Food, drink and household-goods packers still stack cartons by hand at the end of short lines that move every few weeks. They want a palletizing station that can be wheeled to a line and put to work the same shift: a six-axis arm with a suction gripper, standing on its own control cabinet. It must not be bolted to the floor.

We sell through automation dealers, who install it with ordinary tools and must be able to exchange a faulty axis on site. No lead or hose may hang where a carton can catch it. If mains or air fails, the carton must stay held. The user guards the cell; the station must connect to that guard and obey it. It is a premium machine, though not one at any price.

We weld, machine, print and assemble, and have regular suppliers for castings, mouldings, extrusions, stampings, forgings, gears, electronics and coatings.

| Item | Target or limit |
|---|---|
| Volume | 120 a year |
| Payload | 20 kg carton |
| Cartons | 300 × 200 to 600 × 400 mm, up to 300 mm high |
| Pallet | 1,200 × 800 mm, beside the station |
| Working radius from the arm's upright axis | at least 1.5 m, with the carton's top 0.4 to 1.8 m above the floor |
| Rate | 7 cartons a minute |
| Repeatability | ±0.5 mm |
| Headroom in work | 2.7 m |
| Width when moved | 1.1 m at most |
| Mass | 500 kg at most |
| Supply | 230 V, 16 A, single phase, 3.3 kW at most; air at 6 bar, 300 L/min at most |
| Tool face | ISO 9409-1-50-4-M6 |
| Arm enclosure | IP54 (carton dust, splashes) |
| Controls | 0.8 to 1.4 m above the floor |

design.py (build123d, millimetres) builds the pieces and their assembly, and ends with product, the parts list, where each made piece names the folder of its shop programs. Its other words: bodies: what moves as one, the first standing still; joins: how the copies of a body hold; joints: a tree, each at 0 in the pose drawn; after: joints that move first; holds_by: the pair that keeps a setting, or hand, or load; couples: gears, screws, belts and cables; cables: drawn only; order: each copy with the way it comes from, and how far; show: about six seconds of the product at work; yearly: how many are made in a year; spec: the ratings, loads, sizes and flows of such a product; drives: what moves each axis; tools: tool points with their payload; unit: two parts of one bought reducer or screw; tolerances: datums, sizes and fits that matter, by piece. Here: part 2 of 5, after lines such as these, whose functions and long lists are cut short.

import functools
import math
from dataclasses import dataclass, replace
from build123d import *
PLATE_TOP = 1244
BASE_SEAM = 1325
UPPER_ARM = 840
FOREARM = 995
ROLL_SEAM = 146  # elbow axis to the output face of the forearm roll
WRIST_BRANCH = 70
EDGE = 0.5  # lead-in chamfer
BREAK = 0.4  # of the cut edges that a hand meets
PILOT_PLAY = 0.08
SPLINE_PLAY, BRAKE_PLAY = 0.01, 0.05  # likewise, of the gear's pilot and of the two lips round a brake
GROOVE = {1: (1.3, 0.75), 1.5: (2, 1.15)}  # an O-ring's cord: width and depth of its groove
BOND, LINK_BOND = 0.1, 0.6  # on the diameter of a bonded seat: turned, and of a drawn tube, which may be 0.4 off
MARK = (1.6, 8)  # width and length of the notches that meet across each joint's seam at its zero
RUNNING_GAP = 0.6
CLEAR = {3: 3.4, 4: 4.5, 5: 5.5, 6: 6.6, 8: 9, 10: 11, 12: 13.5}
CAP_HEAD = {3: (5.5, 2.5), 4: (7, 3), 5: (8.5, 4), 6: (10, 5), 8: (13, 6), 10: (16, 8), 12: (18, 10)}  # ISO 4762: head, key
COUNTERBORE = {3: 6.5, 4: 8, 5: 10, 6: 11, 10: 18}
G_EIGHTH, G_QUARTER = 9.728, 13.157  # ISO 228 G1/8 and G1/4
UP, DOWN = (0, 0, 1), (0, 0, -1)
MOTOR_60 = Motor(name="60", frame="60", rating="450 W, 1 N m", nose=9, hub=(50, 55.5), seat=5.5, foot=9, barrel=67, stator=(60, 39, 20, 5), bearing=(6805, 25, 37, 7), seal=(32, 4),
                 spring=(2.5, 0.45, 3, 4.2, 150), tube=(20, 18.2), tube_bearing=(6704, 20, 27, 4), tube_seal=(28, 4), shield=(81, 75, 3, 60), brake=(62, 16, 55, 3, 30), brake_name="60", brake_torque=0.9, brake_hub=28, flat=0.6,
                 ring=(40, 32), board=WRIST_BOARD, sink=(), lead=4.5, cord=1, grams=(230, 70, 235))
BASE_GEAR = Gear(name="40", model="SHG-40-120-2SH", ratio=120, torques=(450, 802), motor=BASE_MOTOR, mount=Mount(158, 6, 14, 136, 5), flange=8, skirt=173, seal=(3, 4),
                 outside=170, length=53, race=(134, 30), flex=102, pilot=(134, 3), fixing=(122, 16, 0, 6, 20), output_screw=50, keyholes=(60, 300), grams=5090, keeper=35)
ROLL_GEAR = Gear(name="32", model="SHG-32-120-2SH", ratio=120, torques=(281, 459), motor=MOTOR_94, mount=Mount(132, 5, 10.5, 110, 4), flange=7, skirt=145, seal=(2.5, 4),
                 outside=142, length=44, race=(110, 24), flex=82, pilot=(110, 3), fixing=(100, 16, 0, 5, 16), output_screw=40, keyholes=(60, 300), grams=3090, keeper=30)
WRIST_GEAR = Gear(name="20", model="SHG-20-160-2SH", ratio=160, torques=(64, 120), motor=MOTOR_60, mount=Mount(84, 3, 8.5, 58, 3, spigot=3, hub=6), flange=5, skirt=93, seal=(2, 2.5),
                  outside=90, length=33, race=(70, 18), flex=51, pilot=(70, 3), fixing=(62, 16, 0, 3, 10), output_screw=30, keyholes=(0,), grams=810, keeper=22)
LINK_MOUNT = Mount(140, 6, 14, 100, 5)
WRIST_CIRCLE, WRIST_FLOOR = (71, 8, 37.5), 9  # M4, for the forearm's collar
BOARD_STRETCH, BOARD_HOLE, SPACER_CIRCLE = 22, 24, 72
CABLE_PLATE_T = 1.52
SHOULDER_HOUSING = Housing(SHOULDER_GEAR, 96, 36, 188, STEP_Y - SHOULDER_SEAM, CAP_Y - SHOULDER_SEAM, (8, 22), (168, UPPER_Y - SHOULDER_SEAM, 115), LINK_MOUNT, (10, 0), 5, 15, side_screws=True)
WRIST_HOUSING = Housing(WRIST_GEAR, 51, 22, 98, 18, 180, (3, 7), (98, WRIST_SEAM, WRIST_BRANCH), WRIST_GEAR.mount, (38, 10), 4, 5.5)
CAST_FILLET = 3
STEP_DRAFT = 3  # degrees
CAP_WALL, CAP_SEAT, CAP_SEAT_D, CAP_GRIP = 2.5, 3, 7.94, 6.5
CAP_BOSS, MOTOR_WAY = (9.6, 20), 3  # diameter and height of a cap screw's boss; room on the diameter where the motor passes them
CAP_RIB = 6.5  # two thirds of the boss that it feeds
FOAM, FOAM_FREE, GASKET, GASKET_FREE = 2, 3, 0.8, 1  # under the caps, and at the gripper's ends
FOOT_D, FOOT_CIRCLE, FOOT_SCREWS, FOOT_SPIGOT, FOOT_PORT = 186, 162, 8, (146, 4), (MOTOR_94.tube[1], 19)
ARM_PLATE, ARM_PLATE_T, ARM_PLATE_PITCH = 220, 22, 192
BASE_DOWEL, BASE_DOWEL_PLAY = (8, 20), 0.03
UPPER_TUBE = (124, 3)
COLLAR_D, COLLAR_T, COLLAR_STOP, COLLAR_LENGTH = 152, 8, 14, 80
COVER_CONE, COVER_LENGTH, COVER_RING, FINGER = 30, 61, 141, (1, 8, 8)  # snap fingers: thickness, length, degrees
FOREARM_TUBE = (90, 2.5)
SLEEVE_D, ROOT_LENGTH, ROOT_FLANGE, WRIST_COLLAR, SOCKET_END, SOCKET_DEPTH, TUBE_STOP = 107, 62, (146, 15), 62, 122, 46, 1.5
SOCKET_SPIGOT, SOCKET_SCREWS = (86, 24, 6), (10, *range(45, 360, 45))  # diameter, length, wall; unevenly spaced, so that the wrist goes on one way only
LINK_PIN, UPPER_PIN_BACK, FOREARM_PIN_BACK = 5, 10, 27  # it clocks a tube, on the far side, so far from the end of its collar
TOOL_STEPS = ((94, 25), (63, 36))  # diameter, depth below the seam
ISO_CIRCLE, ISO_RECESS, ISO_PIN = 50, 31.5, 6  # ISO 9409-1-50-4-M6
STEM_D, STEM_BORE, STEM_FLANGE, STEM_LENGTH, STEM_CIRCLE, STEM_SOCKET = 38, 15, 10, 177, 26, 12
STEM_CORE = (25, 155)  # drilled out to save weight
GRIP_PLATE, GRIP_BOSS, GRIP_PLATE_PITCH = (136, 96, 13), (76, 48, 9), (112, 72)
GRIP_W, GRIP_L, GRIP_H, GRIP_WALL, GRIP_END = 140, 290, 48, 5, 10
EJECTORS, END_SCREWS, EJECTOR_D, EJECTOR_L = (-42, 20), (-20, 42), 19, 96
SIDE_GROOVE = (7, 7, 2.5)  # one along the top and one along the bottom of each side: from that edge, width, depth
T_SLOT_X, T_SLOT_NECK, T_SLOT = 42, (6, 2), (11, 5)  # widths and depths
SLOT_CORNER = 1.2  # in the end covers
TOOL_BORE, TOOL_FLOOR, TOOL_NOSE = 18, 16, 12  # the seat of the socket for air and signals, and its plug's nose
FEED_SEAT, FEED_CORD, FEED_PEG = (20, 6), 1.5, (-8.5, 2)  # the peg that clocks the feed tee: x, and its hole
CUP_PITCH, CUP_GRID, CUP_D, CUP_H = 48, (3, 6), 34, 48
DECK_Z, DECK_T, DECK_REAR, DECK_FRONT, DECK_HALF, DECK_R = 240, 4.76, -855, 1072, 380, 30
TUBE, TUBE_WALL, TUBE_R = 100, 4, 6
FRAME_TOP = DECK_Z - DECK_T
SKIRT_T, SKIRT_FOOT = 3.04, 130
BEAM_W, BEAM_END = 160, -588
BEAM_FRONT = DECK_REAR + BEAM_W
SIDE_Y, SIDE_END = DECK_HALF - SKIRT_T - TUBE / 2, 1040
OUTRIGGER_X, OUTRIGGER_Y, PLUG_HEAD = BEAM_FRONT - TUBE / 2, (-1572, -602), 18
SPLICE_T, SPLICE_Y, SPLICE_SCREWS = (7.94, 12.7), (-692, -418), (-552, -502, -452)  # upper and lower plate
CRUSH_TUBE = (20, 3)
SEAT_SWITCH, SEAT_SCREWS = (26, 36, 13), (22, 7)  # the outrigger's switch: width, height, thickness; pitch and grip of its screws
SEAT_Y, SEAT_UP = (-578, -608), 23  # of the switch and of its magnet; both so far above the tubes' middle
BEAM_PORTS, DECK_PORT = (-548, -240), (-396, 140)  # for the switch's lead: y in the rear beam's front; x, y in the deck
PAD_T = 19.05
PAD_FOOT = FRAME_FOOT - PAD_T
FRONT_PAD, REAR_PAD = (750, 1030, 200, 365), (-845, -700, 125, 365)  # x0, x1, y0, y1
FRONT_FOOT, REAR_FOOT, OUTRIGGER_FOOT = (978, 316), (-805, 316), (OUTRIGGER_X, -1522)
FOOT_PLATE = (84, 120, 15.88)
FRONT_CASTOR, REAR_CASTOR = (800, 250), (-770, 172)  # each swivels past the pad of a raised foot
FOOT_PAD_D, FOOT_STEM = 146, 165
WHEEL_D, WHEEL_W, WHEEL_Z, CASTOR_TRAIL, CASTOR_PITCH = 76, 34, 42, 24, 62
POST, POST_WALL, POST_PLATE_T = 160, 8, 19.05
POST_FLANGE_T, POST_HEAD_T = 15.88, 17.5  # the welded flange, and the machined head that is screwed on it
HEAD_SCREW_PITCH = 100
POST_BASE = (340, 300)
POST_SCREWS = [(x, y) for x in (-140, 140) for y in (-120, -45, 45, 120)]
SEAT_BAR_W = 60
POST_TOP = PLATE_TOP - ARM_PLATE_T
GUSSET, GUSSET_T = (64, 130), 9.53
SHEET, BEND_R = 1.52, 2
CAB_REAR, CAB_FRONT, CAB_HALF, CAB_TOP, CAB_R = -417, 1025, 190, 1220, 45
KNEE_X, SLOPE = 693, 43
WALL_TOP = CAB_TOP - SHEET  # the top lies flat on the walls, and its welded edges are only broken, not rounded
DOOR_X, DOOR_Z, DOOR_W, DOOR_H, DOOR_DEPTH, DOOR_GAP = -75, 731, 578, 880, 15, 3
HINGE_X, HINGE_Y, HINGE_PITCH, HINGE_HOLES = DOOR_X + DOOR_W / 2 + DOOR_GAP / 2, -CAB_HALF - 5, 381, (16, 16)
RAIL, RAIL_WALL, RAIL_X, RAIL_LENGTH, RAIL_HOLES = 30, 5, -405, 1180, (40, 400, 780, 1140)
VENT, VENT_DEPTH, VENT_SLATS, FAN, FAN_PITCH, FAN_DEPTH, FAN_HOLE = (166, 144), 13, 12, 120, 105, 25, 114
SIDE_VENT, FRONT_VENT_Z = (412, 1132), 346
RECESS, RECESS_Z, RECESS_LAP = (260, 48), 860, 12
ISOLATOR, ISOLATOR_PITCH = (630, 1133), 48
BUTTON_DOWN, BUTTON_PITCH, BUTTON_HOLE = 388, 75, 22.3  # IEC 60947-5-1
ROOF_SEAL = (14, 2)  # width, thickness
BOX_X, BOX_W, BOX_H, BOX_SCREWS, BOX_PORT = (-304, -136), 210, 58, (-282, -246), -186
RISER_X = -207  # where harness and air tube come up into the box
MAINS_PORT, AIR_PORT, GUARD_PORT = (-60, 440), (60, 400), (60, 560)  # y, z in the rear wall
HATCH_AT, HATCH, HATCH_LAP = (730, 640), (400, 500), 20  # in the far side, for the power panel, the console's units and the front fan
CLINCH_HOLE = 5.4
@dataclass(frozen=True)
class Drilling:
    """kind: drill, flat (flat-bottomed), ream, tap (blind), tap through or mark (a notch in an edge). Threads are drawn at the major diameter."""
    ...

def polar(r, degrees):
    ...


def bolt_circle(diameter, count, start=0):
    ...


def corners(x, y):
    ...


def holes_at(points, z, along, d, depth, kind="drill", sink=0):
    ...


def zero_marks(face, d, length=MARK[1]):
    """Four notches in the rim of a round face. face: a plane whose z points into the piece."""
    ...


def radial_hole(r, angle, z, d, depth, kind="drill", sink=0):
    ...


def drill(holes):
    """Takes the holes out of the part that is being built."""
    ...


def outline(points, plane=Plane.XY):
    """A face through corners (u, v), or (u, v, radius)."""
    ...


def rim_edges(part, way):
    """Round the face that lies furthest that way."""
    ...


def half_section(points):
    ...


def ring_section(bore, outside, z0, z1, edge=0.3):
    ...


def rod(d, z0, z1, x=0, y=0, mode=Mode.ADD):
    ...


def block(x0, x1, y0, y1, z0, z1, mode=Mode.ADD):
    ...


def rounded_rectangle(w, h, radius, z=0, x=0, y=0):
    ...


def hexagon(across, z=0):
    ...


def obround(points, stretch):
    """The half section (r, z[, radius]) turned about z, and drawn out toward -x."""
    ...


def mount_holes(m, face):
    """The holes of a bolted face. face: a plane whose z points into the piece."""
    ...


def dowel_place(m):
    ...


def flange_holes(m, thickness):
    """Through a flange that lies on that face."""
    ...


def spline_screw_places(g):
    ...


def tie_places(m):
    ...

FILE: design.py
def make_grommet():
    r, t = BOARD_HOLE / 2, CABLE_PLATE_T
    with BuildPart() as grommet:
        revolve(outline([(r - 2.5, -1.5, 1), (r + 2.5, -1.5), (r + 2.5, 0), (r, 0), (r, t), (r + 2.5, t), (r + 2.5, t + 1.5), (r - 2.5, t + 1.5, 1)], Plane.XZ), Axis.Z)
    return grommet.part


# ================================================================ housings and caps
def seam_plane(h, lift=0):
    x, z = polar(1, 90 + h.seam[1])
    return Plane((0, 0, h.length - h.seam[0]), (z, 0, -x), (x, 0, z)).offset(lift)


def seam_z(h, x):
    return h.length - h.seam[0] + x * math.tan(math.radians(h.seam[1]))


def branch_face(h):
    return Plane((h.branch[2], 0, h.branch[1]), UP, (-1, 0, 0))


def barrel_floor(h, wall):
    rise = h.radius * math.tan(math.radians(STEP_DRAFT))
    return [(0, h.step + wall - rise / 2), (h.radius - wall, h.step + wall + rise / 2, max(h.edges[0] - wall, CAST_FILLET))]


def barrel_end(h, wall):
    return [(h.radius - wall, h.length - wall, h.edges[1] - wall), (0, h.length - wall)]


@functools.cache
def barrel(h, wall=0):
    """The skin of barrel and cap, or the room that lies a wall inside it."""
    return obround(barrel_floor(h, wall) + barrel_end(h, wall), h.stretch)


def cap_screw_places(h, inset=None):
    r = h.radius - (inset or h.inset)
    sides = [(-h.stretch, side * r) for side in (-1, 1)] if h.side_screws else []
    return [polar(r, 28), polar(r, -28), (-h.stretch - r, 0), *sides]


def upright(h, r, z0, z1):
    return obround([(0, z0), (r, z0), (r, z1), (0, z1)], h.stretch)


def mouth_radius(h):
    """Under the cap. Where the barrel curves in, its lip is cut back short of a feather edge."""
    return min(h.radius - h.wall, h.radius - h.inset + 2)


def along_branch(h, d, x0, x1):
    return Solid.make_cylinder(d / 2, x1 - x0, Plane((x0, 0, h.branch[1]), (0, 0, -1), (1, 0, 0)))


@functools.cache
def housing_skin(h):
    with BuildPart() as skin:
        add(barrel(h))
        rod(h.neck, RUNNING_GAP, h.step + h.edges[0] + 8)
        add(along_branch(h, h.branch[0], 0, h.branch[2]))
    return skin.part


def skirt_depth(g):
    return g.bulkhead if g.cup else g.bulkhead - 3


def motor_pocket(g):
    """Diameter of the face that the motor and the heads of the gear's screws stand on."""
    return max(g.motor.shield[0], g.fixing[0] + CAP_HEAD[g.fixing[3]][0] + 2)


def bulkhead_top(g):
    """As cast, round that face."""
    return g.seat + round(0.6 * (g.motor.foot - g.motor.seat))


def motor_way(h):
    """Diameter and floor of a cut that trims the cap screws' bosses, if the motor would pass them by less than a casting scatters."""
    shield, (x, _) = h.gear.motor.shield[0], cap_screw_places(h)[0]
    return (shield + MOTOR_WAY, seam_z(h, x) - CAP_BOSS[1] - 2) if 2 * (h.radius - h.inset) - CAP_BOSS[0] < shield + 2 else None


@functools.cache
def housing_room(h, stock=0):
    """The inside, finished or with stock on what is machined."""
    g, m, flange = h.gear, h.gear.motor, h.branch[2] - h.mount.thread - 1
    r, under, over, bore = h.radius - h.wall, g.top + 1, bulkhead_top(g), h.branch[0] / 2 - h.wall
    boss = g.skirt + 4 if g.cup else g.pilot[0] + 7
    with BuildPart() as room:
        add(obround([*barrel_floor(h, h.wall), (r, under, CAST_FILLET), (0, under)], h.stretch))
        add(obround([(0, over), (r, over, CAST_FILLET), *barrel_end(h, h.wall)], h.stretch))
        if mouth_radius(h) < h.radius - h.wall:
            add(upright(h, mouth_radius(h), h.length - h.edges[1], h.length + 5))
            for x, y in spline_screw_places(g):  # notches in the lip let the screws through
                rod(CAP_HEAD[g.fixing[3]][0] + 1, h.length - h.edges[1], h.length + 5, x, y)
        revolve(outline([(0, h.branch[1]), (flange, h.branch[1]), (flange, h.branch[1] + bore, CAST_FILLET), (0, h.branch[1] + bore)], Plane.XZ), Axis((0, 0, h.branch[1]), (1, 0, 0)))
        add(along_branch(h, h.mount.pilot - 2 * stock, 0, h.branch[2] + 5))
        block(-2 * h.radius, flange, -h.radius, h.radius, under, over, Mode.SUBTRACT)
        add(along_branch(h, h.mount.pilot + 6, flange - 8, flange))
        rod(boss, g.bulkhead, g.top + 2, mode=Mode.SUBTRACT)
        rod(min(boss, g.skirt - 1), g.bulkhead - stock, g.top + 2, mode=Mode.SUBTRACT)
        rod(g.skirt - 2 * stock, -5, skirt_depth(g) - stock)
        rod(m.hub[0] - 2 * stock, g.top - 10, g.top + m.foot + 5)
        for (x, y), root in zip(cap_screw_places(h), cap_screw_places(h, h.wall)):
            foot = seam_z(h, x) - CAP_BOSS[1]
            rod(CAP_BOSS[0], foot, h.length, x, y, Mode.SUBTRACT)
            if h.inset > h.wall + CAP_BOSS[0] / 2:  # a boss that stands off the wall hangs on a rib, so that no heavy place forms at the wall
                with BuildSketch(Plane.XY.offset(foot)):
                    SlotCenterPoint((Vector(x, y) + Vector(root)) / 2, root, CAP_RIB)
                extrude(amount=h.length - foot, mode=Mode.SUBTRACT)
    return room.part


def gear_side_holes(h):
    g = h.gear
    return holes_at(spline_screw_places(g), g.face, UP, CLEAR[g.fixing[3]], g.seat - g.face)


def neck_marks(h):
    return zero_marks(Plane.XY.offset(RUNNING_GAP), h.neck, min(MARK[1], h.step - 1))


def cap_side_holes(h):
    """The keyholes are smaller than the output screws' heads, so that these stay in the joint when it comes off its link."""
    g = h.gear
    holes = holes_at(tie_places(g.motor), g.seat, DOWN, g.motor.shield[2], g.seat - g.bulkhead, "tap through")
    holes += holes_at([polar(g.mount.circle / 2, angle) for angle in g.keyholes], bulkhead_top(g), DOWN, CAP_HEAD[g.mount.screw][0] - 1, bulkhead_top(g) - g.bulkhead + 1)
    for x, y in cap_screw_places(h):
        holes += [Drilling((x, y, seam_z(h, x) + 2), DOWN, CAP_SEAT_D, CAP_SEAT + 2, "flat"), Drilling((x, y, seam_z(h, x) - CAP_SEAT), DOWN, 3, 9, "tap")]
    return holes


def branch_holes(h):
    face = branch_face(h)
    holes = mount_holes(h.mount, face) + zero_marks(face, h.branch[0])
    if h is WRIST_HOUSING:
        holes += [Drilling(tuple(face.from_local_coords(p)), (-1, 0, 0), 4, h.mount.thread + 1, "tap through") for p in bolt_circle(*WRIST_CIRCLE)]
    return holes


@functools.cache
def make_housing(h):
    g = h.gear
    with BuildPart() as housing:
        add(housing_skin(h))
        split(bisect_by=seam_plane(h), keep=Keep.BOTTOM)
        add(housing_room(h), mode=Mode.SUBTRACT)
        rod(motor_pocket(g), g.seat, g.top + g.motor.foot, mode=Mode.SUBTRACT)
        if motor_way(h):
            rod(*motor_way(h), h.length, mode=Mode.SUBTRACT)
        seat, hub, skirt = (g.pilot[0] + SPLINE_PLAY) / 2, g.motor.hub[0] / 2, g.skirt / 2
        revolve(outline([(0, g.bulkhead), (seat + EDGE, g.bulkhead), (seat, g.bulkhead + EDGE), (seat, g.top), (0, g.top)], Plane.XZ), Axis.Z, mode=Mode.SUBTRACT)
        for r, mouth in ((hub, Plane((0, 0, g.seat), z_dir=DOWN)), (skirt, Plane.XY.offset(RUNNING_GAP)), (h.mount.pilot / 2, branch_face(h))):
            add(Solid.make_cone(r + EDGE, r - EDGE, 2 * EDGE, mouth), mode=Mode.SUBTRACT)
        for r, face in ((h.neck / 2, Plane.XY.offset(RUNNING_GAP)), (h.branch[0] / 2, branch_face(h))):  # the rims of both faces are broken
            corner = half_section([(r - BREAK - 1, -1), (r + 1, -1), (r + 1, BREAK + 1)])
            revolve(face.from_local_coords(corner), Axis(face.origin, face.z_dir), mode=Mode.SUBTRACT)
        drill(gear_side_holes(h) + neck_marks(h))
        drill(cap_side_holes(h))
        drill(branch_holes(h))
    return housing.part


@functools.cache
def make_cap(h):
    """Its posts stand on the housing, and so set the gasket's squeeze."""
    with BuildPart() as cap:
        add(barrel(h))
        add(barrel(h, CAP_WALL), mode=Mode.SUBTRACT)
        with BuildPart() as rim:
            add(barrel(h))
            split(bisect_by=seam_plane(h, FOAM + 2), keep=Keep.BOTTOM)
            add(upright(h, mouth_radius(h), 0, h.length), mode=Mode.SUBTRACT)
            for x, y in cap_screw_places(h):
                rod(CAP_BOSS[0], h.length / 2, h.length, x, y)
            add(barrel(h, 1), mode=Mode.INTERSECT)
        split(bisect_by=seam_plane(h, FOAM), keep=Keep.TOP)
        for x, y in cap_screw_places(h):
            seat = seam_z(h, x) - CAP_SEAT
            rod(CAP_SEAT_D - 0.6, seat, seat + CAP_SEAT + FOAM + 1.4, x, y)
            drill([Drilling((x, y, seat), UP, CLEAR[3], CAP_GRIP), Drilling((x, y, seat + CAP_GRIP), UP, 6.2, h.length)])
    return cap.part


def make_cap_gasket(h):
    """Flat on z = 0; it lies on the seam."""
    with BuildPart() as rim:
        add(barrel(h, 0.3))
        add(upright(h, mouth_radius(h), 0, h.length), mode=Mode.SUBTRACT)
        for x, y in cap_screw_places(h):
            rod(CAP_SEAT_D, h.length / 2, h.length, x, y, Mode.SUBTRACT)
    level = seam_plane(h, 0 if h.seam[1] else FOAM)
    with BuildPart() as gasket:
        extrude(level.to_local_coords(section(rim.part, level, mode=Mode.PRIVATE)), FOAM_FREE, UP)
    return gasket.part


# ================================================================ foot and links
def foot_section():
    r, bore, top = FOOT_D / 2, BASE_GEAR.mount.pilot / 2, BASE_SEAM - PLATE_TOP
    spigot = (FOOT_SPIGOT[0] - PILOT_PLAY) / 2
    return [(bore, -FOOT_SPIGOT[1], EDGE), (spigot, -FOOT_SPIGOT[1], EDGE), (spigot, 0), (r, 0, EDGE), (r, top, EDGE), (bore, top, EDGE)]


def foot_screw_places():
    return bolt_circle(FOOT_CIRCLE, FOOT_SCREWS, 22.5)


FOOT_DOWEL, PLATE_DOWELS = (FOOT_CIRCLE / 2, 0), [(side * ARM_PLATE_PITCH / 2, 0) for side in (-1, 1)]


def dowel_holes(places, z, along, play=0):
    """For half of a base dowel: pressed, or with play."""
    return holes_at(places, z, along, BASE_DOWEL[0] + play, BASE_DOWEL[1] / 2 + 1.5, "ream")


def foot_holes():
    top = Plane((0, 0, BASE_SEAM - PLATE_TOP), (0, 1, 0), DOWN)
    holes = mount_holes(BASE_GEAR.mount, top) + zero_marks(top, FOOT_D)
    holes += holes_at(foot_screw_places(), 0, UP, 10, 22, "tap") + dowel_holes([FOOT_DOWEL], 0, UP)
    return holes + [radial_hole(FOOT_D / 2, 180, FOOT_PORT[1], FOOT_PORT[0], 30)]


def make_foot():
    with BuildPart() as foot:
        revolve(half_section(foot_section()), Axis.Z)
        drill(foot_holes())
    return foot.part


def arm_plate_holes():
    """All but the foot's dowel from below"""
    return (holes_at(foot_screw_places(), 0, UP, CLEAR[10], ARM_PLATE_T) + holes_at(foot_screw_places(), 0, UP, COUNTERBORE[10], 11, "flat")
            + holes_at(corners(ARM_PLATE_PITCH, ARM_PLATE_PITCH), 0, UP, 10, 14, "tap")
            + dowel_holes(PLATE_DOWELS, 0, UP, BASE_DOWEL_PLAY) + dowel_holes([FOOT_DOWEL], ARM_PLATE_T, DOWN, BASE_DOWEL_PLAY))


def make_arm_plate():
    with BuildPart() as plate:
        extrude(rounded_rectangle(ARM_PLATE, ARM_PLATE, 3), ARM_PLATE_T)
        chamfer(rim_edges(plate, UP) + rim_edges(plate, DOWN), BREAK)
        r, top = FOOT_SPIGOT[0] / 2, ARM_PLATE_T
        revolve(outline([(0, top - 5), (r, top - 5), (r, top - EDGE), (r + EDGE, top), (0, top)], Plane.XZ), Axis.Z, mode=Mode.SUBTRACT)
        drill(arm_plate_holes())
    return plate.part


def upper_collar_section():
    """Bolted to a branch at z = 0; the tube is bonded on its spigot."""
    m, tube = LINK_MOUNT, UPPER_TUBE[0] / 2
    pilot, plug = (m.pilot - PILOT_PLAY) / 2, tube - UPPER_TUBE[1] - LINK_BOND / 2
    return [(pilot - 4, -m.spigot, EDGE), (pilot, -m.spigot, EDGE), (pilot, 0), (COLLAR_D / 2 - 1, 0), (COLLAR_D / 2 - 1, 2.5), (COLLAR_D / 2, 2.5), (COLLAR_D / 2, COLLAR_T, 1), (tube, COLLAR_T), (tube, COLLAR_STOP),
            (plug, COLLAR_STOP), (plug, COLLAR_LENGTH, 1), (plug - 4, COLLAR_LENGTH, EDGE), (plug - 4, COLLAR_STOP), (pilot - 4, COLLAR_T)]


def upper_pin_hole():
    return radial_hole(UPPER_TUBE[0] / 2 - UPPER_TUBE[1], 0, COLLAR_LENGTH - UPPER_PIN_BACK, LINK_PIN, 6, "ream")


def make_upper_collar():
    with BuildPart() as collar:
        revolve(half_section(upper_collar_section()), Axis.Z)
        drill([*flange_holes(LINK_MOUNT, COLLAR_T), upper_pin_hole()])
    return collar.part


def make_collar_cover():
    """Slides along the tube, over the screws. Four fingers snap under the collar's rim; their ramps let go at a firm pull."""
    base, ring, tube, rim = SHOULDER_HOUSING.branch[0] / 2, COVER_RING / 2, UPPER_TUBE[0] / 2 + 0.3, COLLAR_D / 2 + 0.3
    beads = [(ring - 2.5 * (k % 4 > 1), COVER_CONE + z) for k, z in enumerate((0, 8, 10, 13, 15, 19, 21, 24, 26))]
    thick, length, angle = FINGER
    with BuildPart() as cover:
        revolve(half_section([(rim, 0, 0.4), (base, 0), *beads, (ring, COVER_LENGTH, 1), (tube, COVER_LENGTH), (tube, COVER_LENGTH - 4), (ring - 5, COVER_LENGTH - 7), (ring - 5, COVER_CONE + 3),
                              (rim - 0.6, COLLAR_STOP), (rim, COLLAR_T)]), Axis.Z)
        for start in range(0, 360, 90):
            for r0, r1, first, arc in ((rim + thick, rim + thick + 1, -1, angle + 2), (rim - 1, rim + thick, -1, 1), (rim - 1, rim + thick, angle, 1)):
                revolve(outline([(r0, 0), (r1, 0), (r1, length), (r0, length)], Plane.XZ).rotate(Axis.Z, start + first), Axis.Z, arc, mode=Mode.SUBTRACT)
            revolve(outline([(rim + 0.4, 0), (rim + 0.4, 2.75), (rim, 2.75), (rim - 0.8, 1.95), (rim - 0.8, 1.5)], Plane.XZ).rotate(Axis.Z, start), Axis.Z, angle)
    return cover.part


def upper_tube_length():
    return UPPER_ARM - 2 * (SHOULDER_HOUSING.branch[2] + COLLAR_STOP)


def forearm_tube_length():
    return FOREARM - ROLL_SEAM - WRIST_BRANCH - ROOT_LENGTH - SOCKET_END + 2 * SOCKET_DEPTH


def tube_pin_holes(tube, length, back, turn):
    """back: from each end; turn: of the far hole against the near one."""
    return [radial_hole(tube[0] / 2, angle, z, LINK_PIN + 0.1, tube[1] + 1) for angle, z in ((0, back), (turn, length - back))]


def upper_tube_holes():
    return tube_pin_holes(UPPER_TUBE, upper_tube_length(), COLLAR_LENGTH - UPPER_PIN_BACK - COLLAR_STOP, 2 * 360 / LINK_MOUNT.count)


def forearm_tube_holes():
    return tube_pin_holes(FOREARM_TUBE, forearm_tube_length(), SOCKET_DEPTH - FOREARM_PIN_BACK, 0)


def make_link_tube(tube, length, holes=()):
    with BuildPart() as link:
        rod(tube[0], 0, length)
        rod(tube[0] - 2 * tube[1], 0, length, mode=Mode.SUBTRACT)
        drill(holes)
    return link.part


SOCKET_R = (FOREARM_TUBE[0] + LINK_BOND) / 2


def tube_socket(length):
    return [(SLEEVE_D / 2, length, 1.5), (SOCKET_R, length, 1), (SOCKET_R, length - SOCKET_DEPTH), (SOCKET_R - TUBE_STOP, length - SOCKET_DEPTH)]


def sleeve_pin_hole(length, angle):
    return radial_hole(SLEEVE_D / 2, angle, length - FOREARM_PIN_BACK, LINK_PIN, 10, "ream")


def sleeve_grooves(length):
    """Root radius, from and to."""
    return [(SLEEVE_D / 2 - 1.5, length - back - 3, length - back) for back in (14, 40) if length - back > ROOT_FLANGE[1] + 15]


def root_collar_section():
    pilot, rim = ROLL_GEAR.mount.pilot / 2, ROOT_FLANGE[0] / 2
    return [(pilot, 0, EDGE), (rim, 0, EDGE), (rim, ROOT_FLANGE[1], 2), (SLEEVE_D / 2, ROOT_FLANGE[1]), *tube_socket(ROOT_LENGTH), (SOCKET_R - TUBE_STOP, 5), (pilot, 5)]


def root_collar_holes():
    return [*mount_holes(ROLL_GEAR.mount, Plane.XY), *zero_marks(Plane.XY, ROOT_FLANGE[0]), sleeve_pin_hole(ROOT_LENGTH, 0)]


SOCKET_SCREW_Z = WRIST_COLLAR - SOCKET_SPIGOT[1] / 2
SOCKET_SCREW_R = (WRIST_HOUSING.branch[0] + (SLEEVE_D - WRIST_HOUSING.branch[0]) * SOCKET_SCREW_Z / WRIST_COLLAR) / 2 - 0.6  # of their heads, just under the skin


def wrist_collar_section():
    """It is screwed to the wrist from inside, and to the forearm's socket from outside."""
    m, bore = WRIST_GEAR.mount, SOCKET_SPIGOT[0] / 2
    pilot = (m.pilot - PILOT_PLAY) / 2
    return [(pilot - 4, -m.spigot, EDGE), (pilot, -m.spigot, EDGE), (pilot, 0), (WRIST_HOUSING.branch[0] / 2, 0, EDGE), (SLEEVE_D / 2, WRIST_COLLAR, EDGE), (bore, WRIST_COLLAR, EDGE),
            (bore, WRIST_FLOOR), (pilot - 4, WRIST_FLOOR, EDGE)]


def wrist_collar_holes():
    holes = holes_at(bolt_circle(*WRIST_CIRCLE), 0, UP, CLEAR[4], WRIST_FLOOR + 1) + holes_at([dowel_place(WRIST_GEAR.mount)], 0, UP, WRIST_GEAR.mount.dowel + 0.1, 6.5)
    return holes + [radial_hole(SOCKET_SCREW_R + 1.2, angle, SOCKET_SCREW_Z, CLEAR[5], 12, sink=13.6) for angle in SOCKET_SCREWS]


def forearm_socket_section():
    """In the wrist collar's frame."""
    spigot, end, bore = (SOCKET_SPIGOT[0] - PILOT_PLAY) / 2, WRIST_COLLAR - SOCKET_SPIGOT[1], SOCKET_SPIGOT[0] / 2 - SOCKET_SPIGOT[2]
    return [(bore, end, EDGE), (spigot, end, 1), (spigot, WRIST_COLLAR), (SLEEVE_D / 2, WRIST_COLLAR, EDGE), *tube_socket(SOCKET_END), (SOCKET_R - TUBE_STOP, WRIST_COLLAR + 4), (bore, WRIST_COLLAR + 4, EDGE)]


def forearm_socket_holes():
    screws = [radial_hole(SOCKET_SPIGOT[0] / 2, angle, SOCKET_SCREW_Z, 5, SOCKET_SPIGOT[2] + 0.5, "tap through") for angle in SOCKET_SCREWS]
    return [*screws, sleeve_pin_hole(SOCKET_END, 180 + 360 / WRIST_GEAR.mount.count)]


def make_forearm_collar(points, holes, grooves=()):
    with BuildPart() as collar:
        revolve(half_section(points), Axis.Z)
        for root, z0, z1 in grooves:
            revolve(outline([(root, z0), (SLEEVE_D, z0), (SLEEVE_D, z1), (root, z1)], Plane.XZ), Axis.Z, mode=Mode.SUBTRACT)
            chamfer(collar.edges(Select.LAST).filter_by(GeomType.CIRCLE).group_by(SortBy.RADIUS)[-1], BREAK)
        drill(holes)
    return collar.part


def make_root_collar():
    return make_forearm_collar(root_collar_section(), root_collar_holes(), sleeve_grooves(ROOT_LENGTH))


def make_forearm_socket():
    return make_forearm_collar(forearm_socket_section(), forearm_socket_holes(), sleeve_grooves(SOCKET_END))


def make_wrist_collar():
    return make_forearm_collar(wrist_collar_section(), wrist_collar_holes())


def tool_flange_section():
    """z runs from the joint's seam toward the tool."""
    (d0, z0), (d1, z1) = TOOL_STEPS
    pilot, recess = WRIST_GEAR.mount.pilot / 2, ISO_RECESS / 2
    return [(pilot, 0, EDGE), (d0 / 2, 0, EDGE), (d0 / 2, z0, 1), (d1 / 2, z0), (d1 / 2, z1, EDGE), (recess, z1, EDGE), (recess, z1 - 6), (TOOL_BORE / 2, z1 - 6), (TOOL_BORE / 2, TOOL_FLOOR), (pilot, TOOL_FLOOR)]


def iso_places():
    return bolt_circle(ISO_CIRCLE, 4, 45)


def tool_flange_holes():
    face = TOOL_STEPS[1][1]
    holes = mount_holes(WRIST_GEAR.mount, Plane.XY) + zero_marks(Plane.XY, TOOL_STEPS[0][0])
    return holes + holes_at(iso_places(), face, DOWN, 6, 12, "tap") + holes_at([(ISO_CIRCLE / 2, 0)], face, DOWN, ISO_PIN, 8, "ream")


def make_tool_flange():
    """ISO 9409-1-50-4-M6."""
    with BuildPart() as flange:
        revolve(half_section(tool_flange_section()), Axis.Z)
        drill(tool_flange_holes())
    return flange.part


def make_tool_socket():
    """For the air tube and four poles, in the tool flange's frame. It is bonded in, and its plug mates as the gripper goes on"""
    mouth = TOOL_STEPS[1][1] - 6
    with BuildPart() as socket:
        rod(TOOL_BORE + 4, TOOL_FLOOR - 1.5, TOOL_FLOOR)
        rod(TOOL_BORE - BOND, TOOL_FLOOR, mouth)
        rod(TOOL_NOSE + 0.1, mouth - 7, mouth, mode=Mode.SUBTRACT)
    return socket.part


# ================================================================ gripper
TOOL_PLUG_END = 8


def make_tool_plug():
    """Bonded in the stem's mouth"""
    with BuildPart() as plug:
        rod(STEM_CORE[0] - BOND, -4, TOOL_PLUG_END)
        revolve(half_section([(0, -12), (TOOL_NOSE / 2, -12, 1), (TOOL_NOSE / 2, -4), (0, -4)]), Axis.Z)
    return plug.part


def stem_section(inside=STEM_BORE):
    """z runs from the tool flange toward the gripper."""
    bore, spigot, flange, r = inside / 2, (ISO_RECESS - PILOT_PLAY) / 2, TOOL_STEPS[1][0] / 2, (STEM_D - PILOT_PLAY) / 2
    return [(bore, -4, EDGE), (spigot, -4, EDGE), (spigot, 0), (flange, 0, EDGE), (flange, STEM_FLANGE, EDGE), (r, STEM_FLANGE), (r, STEM_LENGTH, EDGE), (bore, STEM_LENGTH, EDGE)]


def stem_holes():
    return (holes_at(iso_places(), 0, UP, CLEAR[6], STEM_FLANGE) + holes_at([(ISO_CIRCLE / 2, 0)], 0, UP, ISO_PIN + 0.1, STEM_FLANGE)
            + holes_at(bolt_circle(STEM_CIRCLE, 4, 45), STEM_LENGTH, DOWN, 5, 13, "tap") + holes_at([(STEM_CIRCLE / 2, 0)], STEM_LENGTH, DOWN, 3, 7, "ream"))


def make_stem():
    with BuildPart() as stem:
        revolve(half_section(stem_section()), Axis.Z)
        r, depth = STEM_CORE[0] / 2, STEM_CORE[1]
        revolve(outline([(0, -4), (r + EDGE, -4), (r, EDGE - 4), (r, depth), (0, depth + 0.6 * r)], Plane.XZ), Axis.Z, mode=Mode.SUBTRACT)
        drill(stem_holes())
    return stem.part


def gripper_plate_holes():
    """From above, and from below."""
    top, floor = GRIP_PLATE[2], GRIP_PLATE[2] + GRIP_BOSS[2] - STEM_SOCKET
    outer, inner = corners(*GRIP_PLATE_PITCH), bolt_circle(STEM_CIRCLE, 4, 45)
    return (holes_at(outer, top, DOWN, CLEAR[6], top) + holes_at(outer, top, DOWN, COUNTERBORE[6], 6.5, "flat"),
            holes_at(inner, 0, UP, CLEAR[5], floor) + holes_at(inner, 0, UP, 9.5, 5.5, "flat") + holes_at([(0, 0)], 0, UP, 13, floor) + holes_at([(STEM_CIRCLE / 2, 0)], 0, UP, 3.1, floor)
            + holes_at([(FEED_PEG[0], 0)], 0, UP, FEED_PEG[1], 4))


def make_gripper_plate():
    top, r = GRIP_PLATE[2] + GRIP_BOSS[2], STEM_D / 2
    with BuildPart() as plate:
        extrude(rounded_rectangle(*GRIP_PLATE[:2], 2), GRIP_PLATE[2])
        chamfer(rim_edges(plate, UP) + rim_edges(plate, DOWN), BREAK)
        extrude(rounded_rectangle(*GRIP_BOSS[:2], 2), top)
        chamfer(rim_edges(plate, UP), BREAK)
        revolve(outline([(0, top - STEM_SOCKET), (r, top - STEM_SOCKET), (r, top - EDGE), (r + EDGE, top), (0, top)], Plane.XZ), Axis.Z, mode=Mode.SUBTRACT)
        for holes in gripper_plate_holes():
            drill(holes)
    return plate.part

def gripper_section():
    """(x, z) of the extrusion, its top on z = 0: the skin with two T-slots and two grooves in each side, and the vacuum chamber with two screw ribs and a pad for each row of cups."""
    w, t, middle = GRIP_W / 2, GRIP_WALL, -GRIP_H / 2
    across = lambda points: [(-x, z) for x, z in reversed(points)]
    (neck, lip), (wide, floor), (edge, width, deep) = T_SLOT_NECK, T_SLOT, SIDE_GROOVE
    flank = [(-neck / 2, 0), (-neck / 2, -lip), (-wide / 2, -lip), (-wide / 2, -floor)]
    grooves = [p for z in (edge - GRIP_H, -edge - width) for p in ((-w, z), (deep - w, z), (deep - w, z + width), (-w, z + width))]
    side = [(-w, -GRIP_H), *grooves, (-w, 0)]
    skin = [*side, *[(x + u, z) for x in (-T_SLOT_X, T_SLOT_X) for u, z in flank + across(flank)], *across(side)]
    bulb = [(-2, middle + 6), (-4.5, middle + 3), (-4.5, middle - 3), (-2, middle - 4.5), (2, middle - 4.5), (4.5, middle - 3), (4.5, middle + 3), (2, middle + 6)]
    near, far = ([(x - 2, top), *[(x + u, z) for u, z in bulb], (x + 2, top)] for x, top in zip(END_SCREWS, (-4, -8)))
    boss, groove = [(t - w, -17), (18.5 - w, -17), (21 - w, -8)], [(35 - w, -8), (37 - w, -4)]
    roof = [*boss, *groove, *near, (-13, -4), (-11, -9), (11, -9), (13, -4), *across(groove), *far, *across(boss)]
    pad = [(11, 4), (8, 7), (-8, 7), (-11, 4)]
    floor = [(x + u, z - GRIP_H) for x in (CUP_PITCH, 0, -CUP_PITCH) for u, z in pad]
    return skin, [*roof, (w - t, 4 - GRIP_H), *floor, (t - w, 4 - GRIP_H)]


def cup_places():
    return [((a - (CUP_GRID[0] - 1) / 2) * CUP_PITCH, (b - (CUP_GRID[1] - 1) / 2) * CUP_PITCH) for a in range(CUP_GRID[0]) for b in range(CUP_GRID[1])]


GAUGE_AT = (GRIP_W / 2, GRIP_L / 2 - 32, -GRIP_H / 2)
VENT_VALVE, VACUUM_SWITCH = (12, 17, 40), (8, 14, 25)  # thread, and width and length of the body


def gripper_body_holes():
    half = GRIP_L / 2 - GRIP_END
    holes = holes_at(cup_places(), -GRIP_H, UP, G_EIGHTH, 7, "tap through") + holes_at(corners(*GRIP_PLATE_PITCH), 0, DOWN, 6, 11, "tap")
    holes += holes_at([(0, 0)], 0, DOWN, FEED_SEAT[0], FEED_SEAT[1], "flat", FEED_SEAT[0] + 2 * EDGE) + holes_at([(0, 0)], 0, DOWN, FEED_SEAT[0] - 2, 9)
    holes += [Drilling((x, side * half, -GRIP_H / 2), (0, -side, 0), 4, 12, "tap") for x in END_SCREWS for side in (-1, 1)]
    return holes + [Drilling(GAUGE_AT, (-1, 0, 0), 8, GRIP_WALL, "tap through")]


def make_gripper_body():
    skin, chamber = gripper_section()
    with BuildPart() as body:
        extrude(outline(skin, Plane.XZ), GRIP_L / 2 - GRIP_END, both=True)
        extrude(outline(chamber, Plane.XZ), GRIP_L, both=True, mode=Mode.SUBTRACT)
        drill(gripper_body_holes())
    return body.part


def end_cover_holes(exhaust):
    screws = [(x, 0) for x in END_SCREWS]
    holes = holes_at(screws, GRIP_END - GASKET, DOWN, CLEAR[4], GRIP_END - GASKET) + holes_at(screws, GRIP_END - GASKET, DOWN, COUNTERBORE[4], 4.5, "flat")
    ports = zip(EJECTORS, (12, 12) if exhaust else (VENT_VALVE[0], VACUUM_SWITCH[0]))
    return holes + [Drilling((x, 0, GRIP_END - GASKET), DOWN, d, GRIP_END - GASKET, "tap through") for x, d in ports]


def end_face(exhaust):
    """The extrusion's skin, as seen from that end, with a cutter's radius in its slots. The far cover's y points down."""
    skin = [Vector(x, z + GRIP_H / 2) for x, z in gripper_section()[0]]
    hollow = [(p - before).cross(after - p).Z > 0 for before, p, after in zip(skin[-1:] + skin[:-1], skin, skin[1:] + skin[:1])]
    return outline([(p.X, p.Y * (1 if exhaust else -1), *[SLOT_CORNER] * corner) for p, corner in zip(skin, hollow)])


def make_end_cover(exhaust):
    with BuildPart() as cover:
        extrude(end_face(exhaust), GRIP_END - GASKET)
        drill(end_cover_holes(exhaust))
    return cover.part


def make_end_gasket():
    with BuildPart() as gasket:
        with BuildSketch():
            add(end_face(True))
            with Locations([(x, 0) for x in EJECTORS]):
                Circle(EJECTOR_D / 2 + 0.5, mode=Mode.SUBTRACT)
            with Locations([(x, 0) for x in END_SCREWS]):
                Circle(CLEAR[4] / 2, mode=Mode.SUBTRACT)
        extrude(amount=GASKET_FREE)
    return gasket.part


def make_ejector():
    """Multi-stage cartridge: air in at the far end, suction through non-return flaps in its side, exhaust through its threaded nose"""
    r = EJECTOR_D / 2
    with BuildPart() as ejector:
        revolve(half_section([(5, 8.5), (6, 8.5, EDGE), (6, 0), (r, 0), (r, 12 - EJECTOR_L, 2), (5.5, 12 - EJECTOR_L), (5.5, -EJECTOR_L), (1, -EJECTOR_L), (1, -70), (5, -20)]), Axis.Z)
        drill([Drilling((0, -r, z), (0, 1, 0), 6, EJECTOR_D) for z in (-30, -55)])
    return ejector.part


def make_cup_fitting():
    """G1/8, with a valve that shuts an uncovered cup."""
    with BuildPart() as fitting:
        extrude(hexagon(16), -7)
        revolve(half_section([(2, 6.5), (G_EIGHTH / 2, 6.5, EDGE), (G_EIGHTH / 2, 0), (5, 0), (5, -13), (2, -13)]), Axis.Z)
        rod(4, -7, 0, mode=Mode.SUBTRACT)
    return fitting.part


def make_suction_cup():
    r = CUP_D / 2
    outside = [(5, -7), (r - 5, -7), (r, -12), (r, -27), (r - 8, -33), (r - 1, -38), (r - 8, -42), (r, -CUP_H)]
    inside = [(r - 2, -CUP_H), (r - 10.5, -42), (r - 4, -38), (r - 10.5, -33), (r - 2, -26), (r - 2, -14), (5, -13)]
    with BuildPart() as cup:
        revolve(half_section(outside + inside), Axis.Z)
    return cup.part


def make_vacuum_gauge():
    with BuildPart() as gauge:
        extrude(rounded_rectangle(20, 13, 2), 7)
        rod(8, -GRIP_WALL - 2, 0)
    return gauge.part


def make_cover_unit(nose, d, length):
    """In the far end cover, with its port in its nose. Both lie in the chamber and have the outer air at their ports: the vent valve lets it in, and the vacuum switch compares it with the chamber's"""
    with BuildPart() as unit:
        revolve(half_section([(nose / 4, 8.5), (nose / 2, 8.5, EDGE), (nose / 2, 0), (d / 2, 0), (d / 2, -length, 1), (0, -length), (0, -5), (nose / 4, -5)]), Axis.Z)
    return unit.part


FEED_AIR, FEED_CABLE, FEED_FORK, FEED_FOOT = -2.5, 4, 4.5, -18  # y of the air and of the lead, x of the two outlets, z of their mouths
FEED_GROOVE = FEED_SEAT[0] - 2 * GROOVE[FEED_CORD][1]


def make_feed_tee():
    """Seals the air and the tool's lead into the vacuum chamber, and forks to both ejectors. The gripper plate holds it in its seat; with the plate off, it lifts out on its tubes"""
    head, shank, root, depth = (FEED_SEAT[0] - BOND) / 2, FEED_SEAT[0] / 2 - 1.2, FEED_GROOVE / 2, FEED_SEAT[1]
    z0, z1 = ((side * GROOVE[FEED_CORD][0] - depth) / 2 for side in (-1, 1))
    with BuildPart() as tee:
        revolve(half_section([(0, FEED_FOOT), (shank, FEED_FOOT, EDGE), (shank, -depth), (head, -depth, 0.3), (head, z0), (root, z0), (root, z1), (head, z1), (head, 0), (0, 0)]), Axis.Z)
        rod(FEED_PEG[1] - 0.1, 0, 2.5, FEED_PEG[0])
        drill([Drilling((0, FEED_AIR, 0), DOWN, 6, 12), Drilling((0, FEED_CABLE, 0), DOWN, 3.2, -FEED_FOOT)])
        drill(holes_at([(side * FEED_FORK, FEED_AIR) for side in (-1, 1)], FEED_FOOT, UP, 4, 10))
    return tee.part


# ================================================================ deck
def make_box_tube(w, h, wall, length, holes=(), broken=False):
    """Along +z from z = 0. broken: the outer edges of its ends, where no cap covers them."""
    radius = 1.5 * wall
    with BuildPart() as tube:
        extrude(rounded_rectangle(w, h, radius), length)
        if broken:
            chamfer(rim_edges(tube, UP) + rim_edges(tube, DOWN), BREAK)
        extrude(rounded_rectangle(w - 2 * wall, h - 2 * wall, radius - wall), length, mode=Mode.SUBTRACT)
        drill(holes)
    return tube.part


def stem_hole(x, z):
    """Room for a levelling foot's stem, in the floor of a frame tube"""
    return Drilling((x, -TUBE / 2, z), (0, 1, 0), 24, TUBE_WALL)


def side_tube_holes():
    """Through floor and roof, so that one tube serves on either side"""
    return [Drilling((SIDE_Y - FRONT_FOOT[1], side * TUBE / 2, FRONT_FOOT[0] - BEAM_FRONT), (0, -side, 0), 24, TUBE_WALL) for side in (-1, 1)]


def seat_screw_places():
    return [(0, side * SEAT_SCREWS[0] / 2) for side in (-1, 1)]


def seat_threads(width, z):
    """For the outrigger's switch or its magnet, in the front of a frame tube"""
    return [Drilling((-width / 2, SEAT_UP + v, z), (1, 0, 0), 4, TUBE_WALL, "tap through") for _, v in seat_screw_places()]


def make_seat_switch():
    """Tells whether the outrigger is in its seat; the magnet has the same shape"""
    (w, h, t), places = SEAT_SWITCH, seat_screw_places()
    return make_plate(rounded_rectangle(w, h, 3), t, holes_at(places, t, DOWN, CLEAR[4], t) + holes_at(places, t, DOWN, COUNTERBORE[4], t - SEAT_SCREWS[1], "flat"))


def rear_beam_holes():
    middle = DECK_REAR + BEAM_W / 2
    holes = [stem_hole(middle - REAR_FOOT[0], side * REAR_FOOT[1] - BEAM_END) for side in (-1, 1)]
    holes += seat_threads(BEAM_W, SEAT_Y[0] - BEAM_END) + [Drilling((-BEAM_W / 2, SEAT_UP, y - BEAM_END), (1, 0, 0), MOTOR_60.tube[1], TUBE_WALL) for y in BEAM_PORTS]
    return holes + [Drilling((middle - OUTRIGGER_X, side * TUBE / 2, y - BEAM_END), (0, -side, 0), CRUSH_TUBE[0], TUBE_WALL) for y in SPLICE_SCREWS for side in (-1, 1)]


def outrigger_holes():
    return [stem_hole(0, OUTRIGGER_FOOT[1] - OUTRIGGER_Y[0])] + seat_threads(TUBE, SEAT_Y[1] - OUTRIGGER_Y[0])


SIDE_LENGTH, CROSS_LENGTH, BEAM_LENGTH = SIDE_END - BEAM_FRONT, 2 * SIDE_Y - TUBE, DECK_HALF - SKIRT_T - BEAM_END


def make_side_tube():
    return make_box_tube(TUBE, TUBE, TUBE_WALL, SIDE_LENGTH, side_tube_holes(), broken=True)


def make_cross_tube():
    return make_box_tube(TUBE, TUBE, TUBE_WALL, CROSS_LENGTH, broken=True)


def make_rear_beam():
    return make_box_tube(BEAM_W, TUBE, TUBE_WALL, BEAM_LENGTH, rear_beam_holes())


def make_crush_tube():
    """Carries a splice screw's force through the beam"""
    return make_link_tube(CRUSH_TUBE, TUBE)


def make_outrigger():
    return make_box_tube(TUBE, TUBE, TUBE_WALL, OUTRIGGER_Y[1] - OUTRIGGER_Y[0], outrigger_holes())


def make_plate(face, thickness, holes=()):
    with BuildPart() as plate:
        extrude(face, thickness, UP)
        drill(holes)
    return plate.part


def make_beam_cap():
    return make_plate(rounded_rectangle(BEAM_W, TUBE, TUBE_R), SKIRT_T)


def rail_screw_places():
    return [(RAIL_X + x, side * (CAB_HALF - SHEET - RAIL / 2 - 2)) for side in (-1, 1) for x in RAIL_HOLES]


def deck_face():
    return outline([(DECK_REAR, -DECK_HALF, 2), (DECK_FRONT, -DECK_HALF, DECK_R), (DECK_FRONT, DECK_HALF, DECK_R), (DECK_REAR, DECK_HALF, 2)])


def deck_blank():
    return make_plate(deck_face(), DECK_T, holes_at(rail_screw_places(), DECK_T, DOWN, CLEAR[6], DECK_T) + holes_at(POST_SCREWS, DECK_T, DOWN, CLEAR[12], DECK_T)
                      + holes_at([DECK_PORT], DECK_T, DOWN, MOTOR_60.tube[1], DECK_T))


def make_deck_plate():
    """Underneath, only the rear edge lies open; the others are welded."""
    with BuildPart() as deck:
        add(deck_blank())
        chamfer(rim_edges(deck, UP), BREAK)
        extrude(outline([(DECK_REAR, 0), (DECK_REAR + BREAK, 0), (DECK_REAR, BREAK)], Plane.XZ), DECK_HALF, both=True, mode=Mode.SUBTRACT)
    return deck.part


def skirt_face():
    x, y, t = DECK_FRONT, -DECK_HALF, SKIRT_T
    return outline([(BEAM_FRONT, y), (x, y, DECK_R), (x, 0), (x - t, 0), (x - t, y + t, DECK_R - t), (BEAM_FRONT, y + t)])


def make_deck_skirt():
    """One side and half the front; the other half is the same, upside down."""
    with BuildPart() as skirt:
        extrude(skirt_face(), FRAME_TOP - SKIRT_FOOT)
        chamfer(rim_edges(skirt, UP) + rim_edges(skirt, DOWN), BREAK)
    return skirt.part


def seat_bar_holes():
    return holes_at([(0, y) for x, y in POST_SCREWS if x > 0], POST_PLATE_T, DOWN, 12, POST_PLATE_T, "tap through")


def seat_bar_face():
    return rounded_rectangle(SEAT_BAR_W, CROSS_LENGTH - 20, 5)


def make_seat_bar():
    """Takes the pedestal's screws under the deck plate"""
    with BuildPart() as bar:
        extrude(seat_bar_face(), POST_PLATE_T)
        chamfer(rim_edges(bar, DOWN), BREAK)
        drill(seat_bar_holes())
    return bar.part


def pad_holes(foot, castor):
    screws = [(castor[0] + x, castor[1] + y) for x, y in corners(CASTOR_PITCH, CASTOR_PITCH)]
    return holes_at([foot], PAD_T, DOWN, 20, PAD_T, "tap through") + holes_at(screws, PAD_T, DOWN, 8, PAD_T, "tap through")


def make_pad(size, foot, castor):
    x0, x1, y0, y1 = size
    return make_plate(rounded_rectangle(x1 - x0, y1 - y0, 8, 0, (x0 + x1) / 2, (y0 + y1) / 2), PAD_T, pad_holes(foot, castor))


def make_front_pad():
    return make_pad(FRONT_PAD, FRONT_FOOT, FRONT_CASTOR)


def make_rear_pad():
    return make_pad(REAR_PAD, REAR_FOOT, REAR_CASTOR)


def foot_plate_holes():
    return holes_at([(0, 0)], FOOT_PLATE[2], DOWN, 20, FOOT_PLATE[2], "tap through")


def make_foot_plate():
    """Under the outrigger's end."""
    return make_plate(rounded_rectangle(*FOOT_PLATE[:2], 5, y=OUTRIGGER_Y[0] - OUTRIGGER_FOOT[1] + FOOT_PLATE[1] / 2), FOOT_PLATE[2], foot_plate_holes())


def splice_holes(upper):
    places = [(0, y) for y in SPLICE_SCREWS]
    t = SPLICE_T[not upper]
    return holes_at(places, t, DOWN, CLEAR[12], t, sink=26.9) if upper else holes_at(places, t, DOWN, 12, t, "tap through")


def make_splice_plate(upper):
    """Both are tacked to the outrigger while they are screwed to the beam, so that the fork fits it."""
    return make_plate(rounded_rectangle(TUBE - 4, SPLICE_Y[1] - SPLICE_Y[0], 5, y=sum(SPLICE_Y) / 2), SPLICE_T[not upper], splice_holes(upper))


def make_outrigger_plug():
    inside = TUBE - 2 * TUBE_WALL
    with BuildPart() as plug:
        extrude(outline([(-TUBE / 2, 0), (-TUBE / 2, -PLUG_HEAD, PLUG_HEAD - 2), (TUBE / 2, -PLUG_HEAD, PLUG_HEAD - 2), (TUBE / 2, 0)], Plane.XZ), TUBE / 2, both=True)
        extrude(rounded_rectangle(TUBE, TUBE, TUBE_R), -PLUG_HEAD, mode=Mode.INTERSECT)
        extrude(rounded_rectangle(inside, inside, 3), 16)
        extrude(rounded_rectangle(inside - 6, inside - 6, 3, 16), -26, mode=Mode.SUBTRACT)
    return plug.part


def make_levelling_foot():
    r = FOOT_PAD_D / 2
    with BuildPart() as foot:
        revolve(half_section([(0, 0), (r, 0, 2), (r, 11, 2), (22, 20), (16, 26), (0, 26)]), Axis.Z)
    return foot.part


def make_foot_stem():
    with BuildPart() as stem:
        revolve(half_section([(0, 26), (10, 26), (10, FOOT_STEM, 1.5), (0, FOOT_STEM)]), Axis.Z)
        extrude(hexagon(22, 26), 10)
        extrude(hexagon(32, 46), 16)
    return stem.part


def make_castor_fork():
    """Hangs from z = 0; the wheel trails toward -y."""
    axle, side = WHEEL_Z - PAD_FOOT, WHEEL_W / 2 + 2
    leg = [(26, -18), (-30, -18), (-CASTOR_TRAIL - 14, axle - 12, 11), (-CASTOR_TRAIL + 12, axle - 12, 11)]
    with BuildPart() as fork:
        extrude(rounded_rectangle(CASTOR_PITCH + 20, CASTOR_PITCH + 20, 7), -4)
        rod(56, -21, -4)
        for x in (-side - 3, side):
            extrude(outline(leg, Plane.YZ.offset(x)), 3, (1, 0, 0))
        add(Solid.make_cylinder(6, 2 * side + 14, Plane((-side - 7, -CASTOR_TRAIL, axle), z_dir=(1, 0, 0))))
        drill(holes_at(corners(CASTOR_PITCH, CASTOR_PITCH), 0, DOWN, CLEAR[8], 4))
    return fork.part


def make_castor_wheel():
    with BuildPart() as wheel:
        revolve(outline([(6.05, -WHEEL_W / 2), (WHEEL_D / 2, -WHEEL_W / 2, 5), (WHEEL_D / 2, WHEEL_W / 2, 5), (6.05, WHEEL_W / 2)], Plane.XZ), Axis.Z)
        revolve(ring_section(12.1, 24, -WHEEL_W / 2 - 1.7, WHEEL_W / 2 + 1.7), Axis.Z)
    return wheel.part


# ================================================================ pedestal
POST_LENGTH = POST_TOP - DECK_Z - POST_PLATE_T - POST_FLANGE_T - POST_HEAD_T


def make_post():
    return make_box_tube(POST, POST, POST_WALL, POST_LENGTH)


def post_base_holes():
    return holes_at(POST_SCREWS, POST_PLATE_T, DOWN, CLEAR[12], POST_PLATE_T)


def make_post_base():
    return make_plate(rounded_rectangle(*POST_BASE, 10), POST_PLATE_T, post_base_holes() + holes_at([(0, 0)], POST_PLATE_T, DOWN, 100, POST_PLATE_T))


def bracket_screw_places():
    return [(sum(BOX_SCREWS) / 2, y) for y in (-60, 60)]


def post_flange_holes():
    t = POST_FLANGE_T
    return holes_at(corners(ARM_PLATE_PITCH, ARM_PLATE_PITCH), t, DOWN, CLEAR[10], t) + holes_at(corners(HEAD_SCREW_PITCH, HEAD_SCREW_PITCH), t, DOWN, 10, t, "tap through")


def make_post_flange():
    """Welded on the post, and left as welded."""
    return make_plate(rounded_rectangle(ARM_PLATE, ARM_PLATE, 5), POST_FLANGE_T, post_flange_holes() + holes_at([(0, 0)], POST_FLANGE_T, DOWN, 100, POST_FLANGE_T))


def post_head_holes():
    t, own = POST_HEAD_T, corners(HEAD_SCREW_PITCH, HEAD_SCREW_PITCH)
    return (holes_at(corners(ARM_PLATE_PITCH, ARM_PLATE_PITCH) + own, t, DOWN, CLEAR[10], t) + holes_at(own, t, DOWN, COUNTERBORE[10], 11, "flat") + dowel_holes(PLATE_DOWELS, t, DOWN)
            + holes_at(bracket_screw_places(), t, DOWN, 6, t, "tap through") + holes_at([(RISER_X, 0)], t, DOWN, FOOT_PORT[0], t))


def post_head_face(margin=0):
    front = ARM_PLATE / 2
    return rounded_rectangle(front - BOX_X[0] + 2 * margin, ARM_PLATE + 2 * margin, 5, x=(front + BOX_X[0]) / 2)


def make_post_head():
    """Carries the arm plate, and the cable box on its tongue. It is machined by itself, and bedded on the flange in steel-filled epoxy, which takes up the weld's distortion.

    Its screws are drawn up once that has set; the arm plate's pass through head and flange.
    """
    return make_plate(post_head_face(), POST_HEAD_T, post_head_holes())


def make_roof_seal():
    """Bonded on the cabinet's roof; it hugs the pedestal's head, and shuts the gap round it."""
    with BuildPart() as seal:
        extrude(post_head_face(ROOF_SEAL[0]), ROOF_SEAL[1], UP)
        extrude(post_head_face(-0.3), ROOF_SEAL[1], UP, mode=Mode.SUBTRACT)
    return seal.part


def make_gusset():
    foot, height = GUSSET
    return make_plate(outline([(12, 0), (foot, 0), (foot, 12), (12, height), (0, height), (0, 12)]), GUSSET_T)


# ================================================================ cabinet
def wall_height(x):
    """The underside of the top panel."""
    return WALL_TOP - max(x - KNEE_X, 0) * math.tan(math.radians(SLOPE))


def console(down=0, across=0):
    """On the sloping panel's face: x runs down it, z points out."""
    x, z = polar(1, -SLOPE)
    return Plane((KNEE_X + down * x - SHEET * z, across, WALL_TOP + down * z + SHEET * x), (x, 0, z), (-z, 0, x))


def side_outline(rear):
    """(x, z) of a side wall, as far as the front corner."""
    front = CAB_FRONT - CAB_R
    return [(rear, DECK_Z), (front, DECK_Z), (front, wall_height(front)), (KNEE_X, WALL_TOP, BEND_R + 0.5), (rear, WALL_TOP)]


def hinge_heights():
    return [DOOR_Z + k * HINGE_PITCH for k in (-1, 0, 1)]


def fan_cutouts(u, v):
    """(u, v, diameter)."""
    return [(u, v, FAN_HOLE), *[(u + a, v + b, CLEAR[4]) for a, b in corners(FAN_PITCH, FAN_PITCH)]]


def door_side_cutouts():
    hinges = [(HINGE_X + HINGE_HOLES[0], z + k * HINGE_HOLES[1], CLINCH_HOLE) for z in hinge_heights() for k in (-1, 1)]
    isolator = [(*ISOLATOR, 12), *[(ISOLATOR[0] + a, ISOLATOR[1] + b, CLEAR[4]) for a, b in corners(ISOLATOR_PITCH, ISOLATOR_PITCH)]]
    return hinges + isolator + fan_cutouts(*SIDE_VENT)


def corner_height(angle):
    """The top edge round a front corner; 0 is where it leaves the side."""
    return wall_height(CAB_FRONT - CAB_R + CAB_R * math.sin(math.radians(angle)))


def cabinet_corner():
    centre = Vector(CAB_FRONT - CAB_R, CAB_R - CAB_HALF, 0)
    rays = [(a, Plane(centre, (*polar(1, a - 90), 0), (*polar(-1, a), 0))) for a in range(-6, 97, 6)]
    with BuildPart() as corner:
        revolve(outline([(CAB_R - SHEET, DECK_Z), (CAB_R, DECK_Z), (CAB_R, CAB_TOP), (CAB_R - SHEET, CAB_TOP)], Plane(centre, (0, -1, 0), (-1, 0, 0))), Axis(centre, UP), 90)
        loft([outline([(CAB_R - 6, corner_height(a)), (CAB_R + 4, corner_height(a)), (CAB_R + 4, CAB_TOP + 5), (CAB_R - 6, CAB_TOP + 5)], ray) for a, ray in rays], mode=Mode.SUBTRACT)
    return corner.part


RECESS_FACE = Plane((CAB_FRONT, 0, RECESS_Z), (0, 1, 0), (1, 0, 0))


def make_door_side():
    """The door's side and the front, with both rolled corners."""
    corner = cabinet_corner()
    with BuildPart() as wall:
        extrude(outline(side_outline(CAB_REAR), Plane.XZ.offset(CAB_HALF)), SHEET, (0, 1, 0))
        add(corner)
        block(CAB_FRONT - SHEET, CAB_FRONT, CAB_R - CAB_HALF, CAB_HALF - CAB_R, DECK_Z, wall_height(CAB_FRONT))
        mirror(corner, Plane.XZ)
        w, h = DOOR_W / 2 + DOOR_GAP, DOOR_H / 2 + DOOR_GAP
        block(DOOR_X - w, DOOR_X + w, -CAB_HALF, 0, DOOR_Z - h, DOOR_Z + h, Mode.SUBTRACT)
        skin = wall.faces().sort_by(Axis.Y)[0]
        chamfer([skin.edges().sort_by(Axis.X)[0], *skin.inner_wires()[0].edges()], BREAK)  # the rear corner and the doorway
        drill([Drilling((x, -CAB_HALF, z), (0, 1, 0), d, SHEET) for x, z, d in door_side_cutouts()])
        drill([Drilling((CAB_FRONT, y, z), (-1, 0, 0), d, SHEET) for y, z, d in fan_cutouts(0, FRONT_VENT_Z)])
        extrude(RECESS_FACE.from_local_coords(rounded_rectangle(*RECESS, 2)), SHEET, (-1, 0, 0), mode=Mode.SUBTRACT)
        chamfer(wall.edges(Select.LAST).group_by(Axis.X)[-1], BREAK)
    return wall.part


def make_recess_plate():
    """Spot-welded behind the window under the console."""
    return make_plate(rounded_rectangle(RECESS[0] + 2 * RECESS_LAP, RECESS[1] + 2 * RECESS_LAP, 3), SHEET)


def rear_cutouts():
    return [(*port, BUTTON_HOLE) for port in (MAINS_PORT, AIR_PORT, GUARD_PORT)]


def hatch_screw_places():
    """(x, z) about the hatch's middle."""
    return [(a * (HATCH[0] + HATCH_LAP) / 2, b * (HATCH[1] - HATCH_LAP) / 2) for a in (-1, 1) for b in (-1, 0, 1)]


def hatch_face():
    return rounded_rectangle(*[side + 2 * HATCH_LAP for side in HATCH], 8)


def hatch_blank():
    return make_plate(hatch_face(), SHEET, holes_at(hatch_screw_places(), 0, UP, CLEAR[5], SHEET))


def make_hatch():
    with BuildPart() as hatch:
        add(hatch_blank())
        chamfer(rim_edges(hatch, UP), BREAK)
    return hatch.part


HATCH_FACE = Plane((HATCH_AT[0], CAB_HALF, HATCH_AT[1]), (-1, 0, 0), (0, 1, 0))
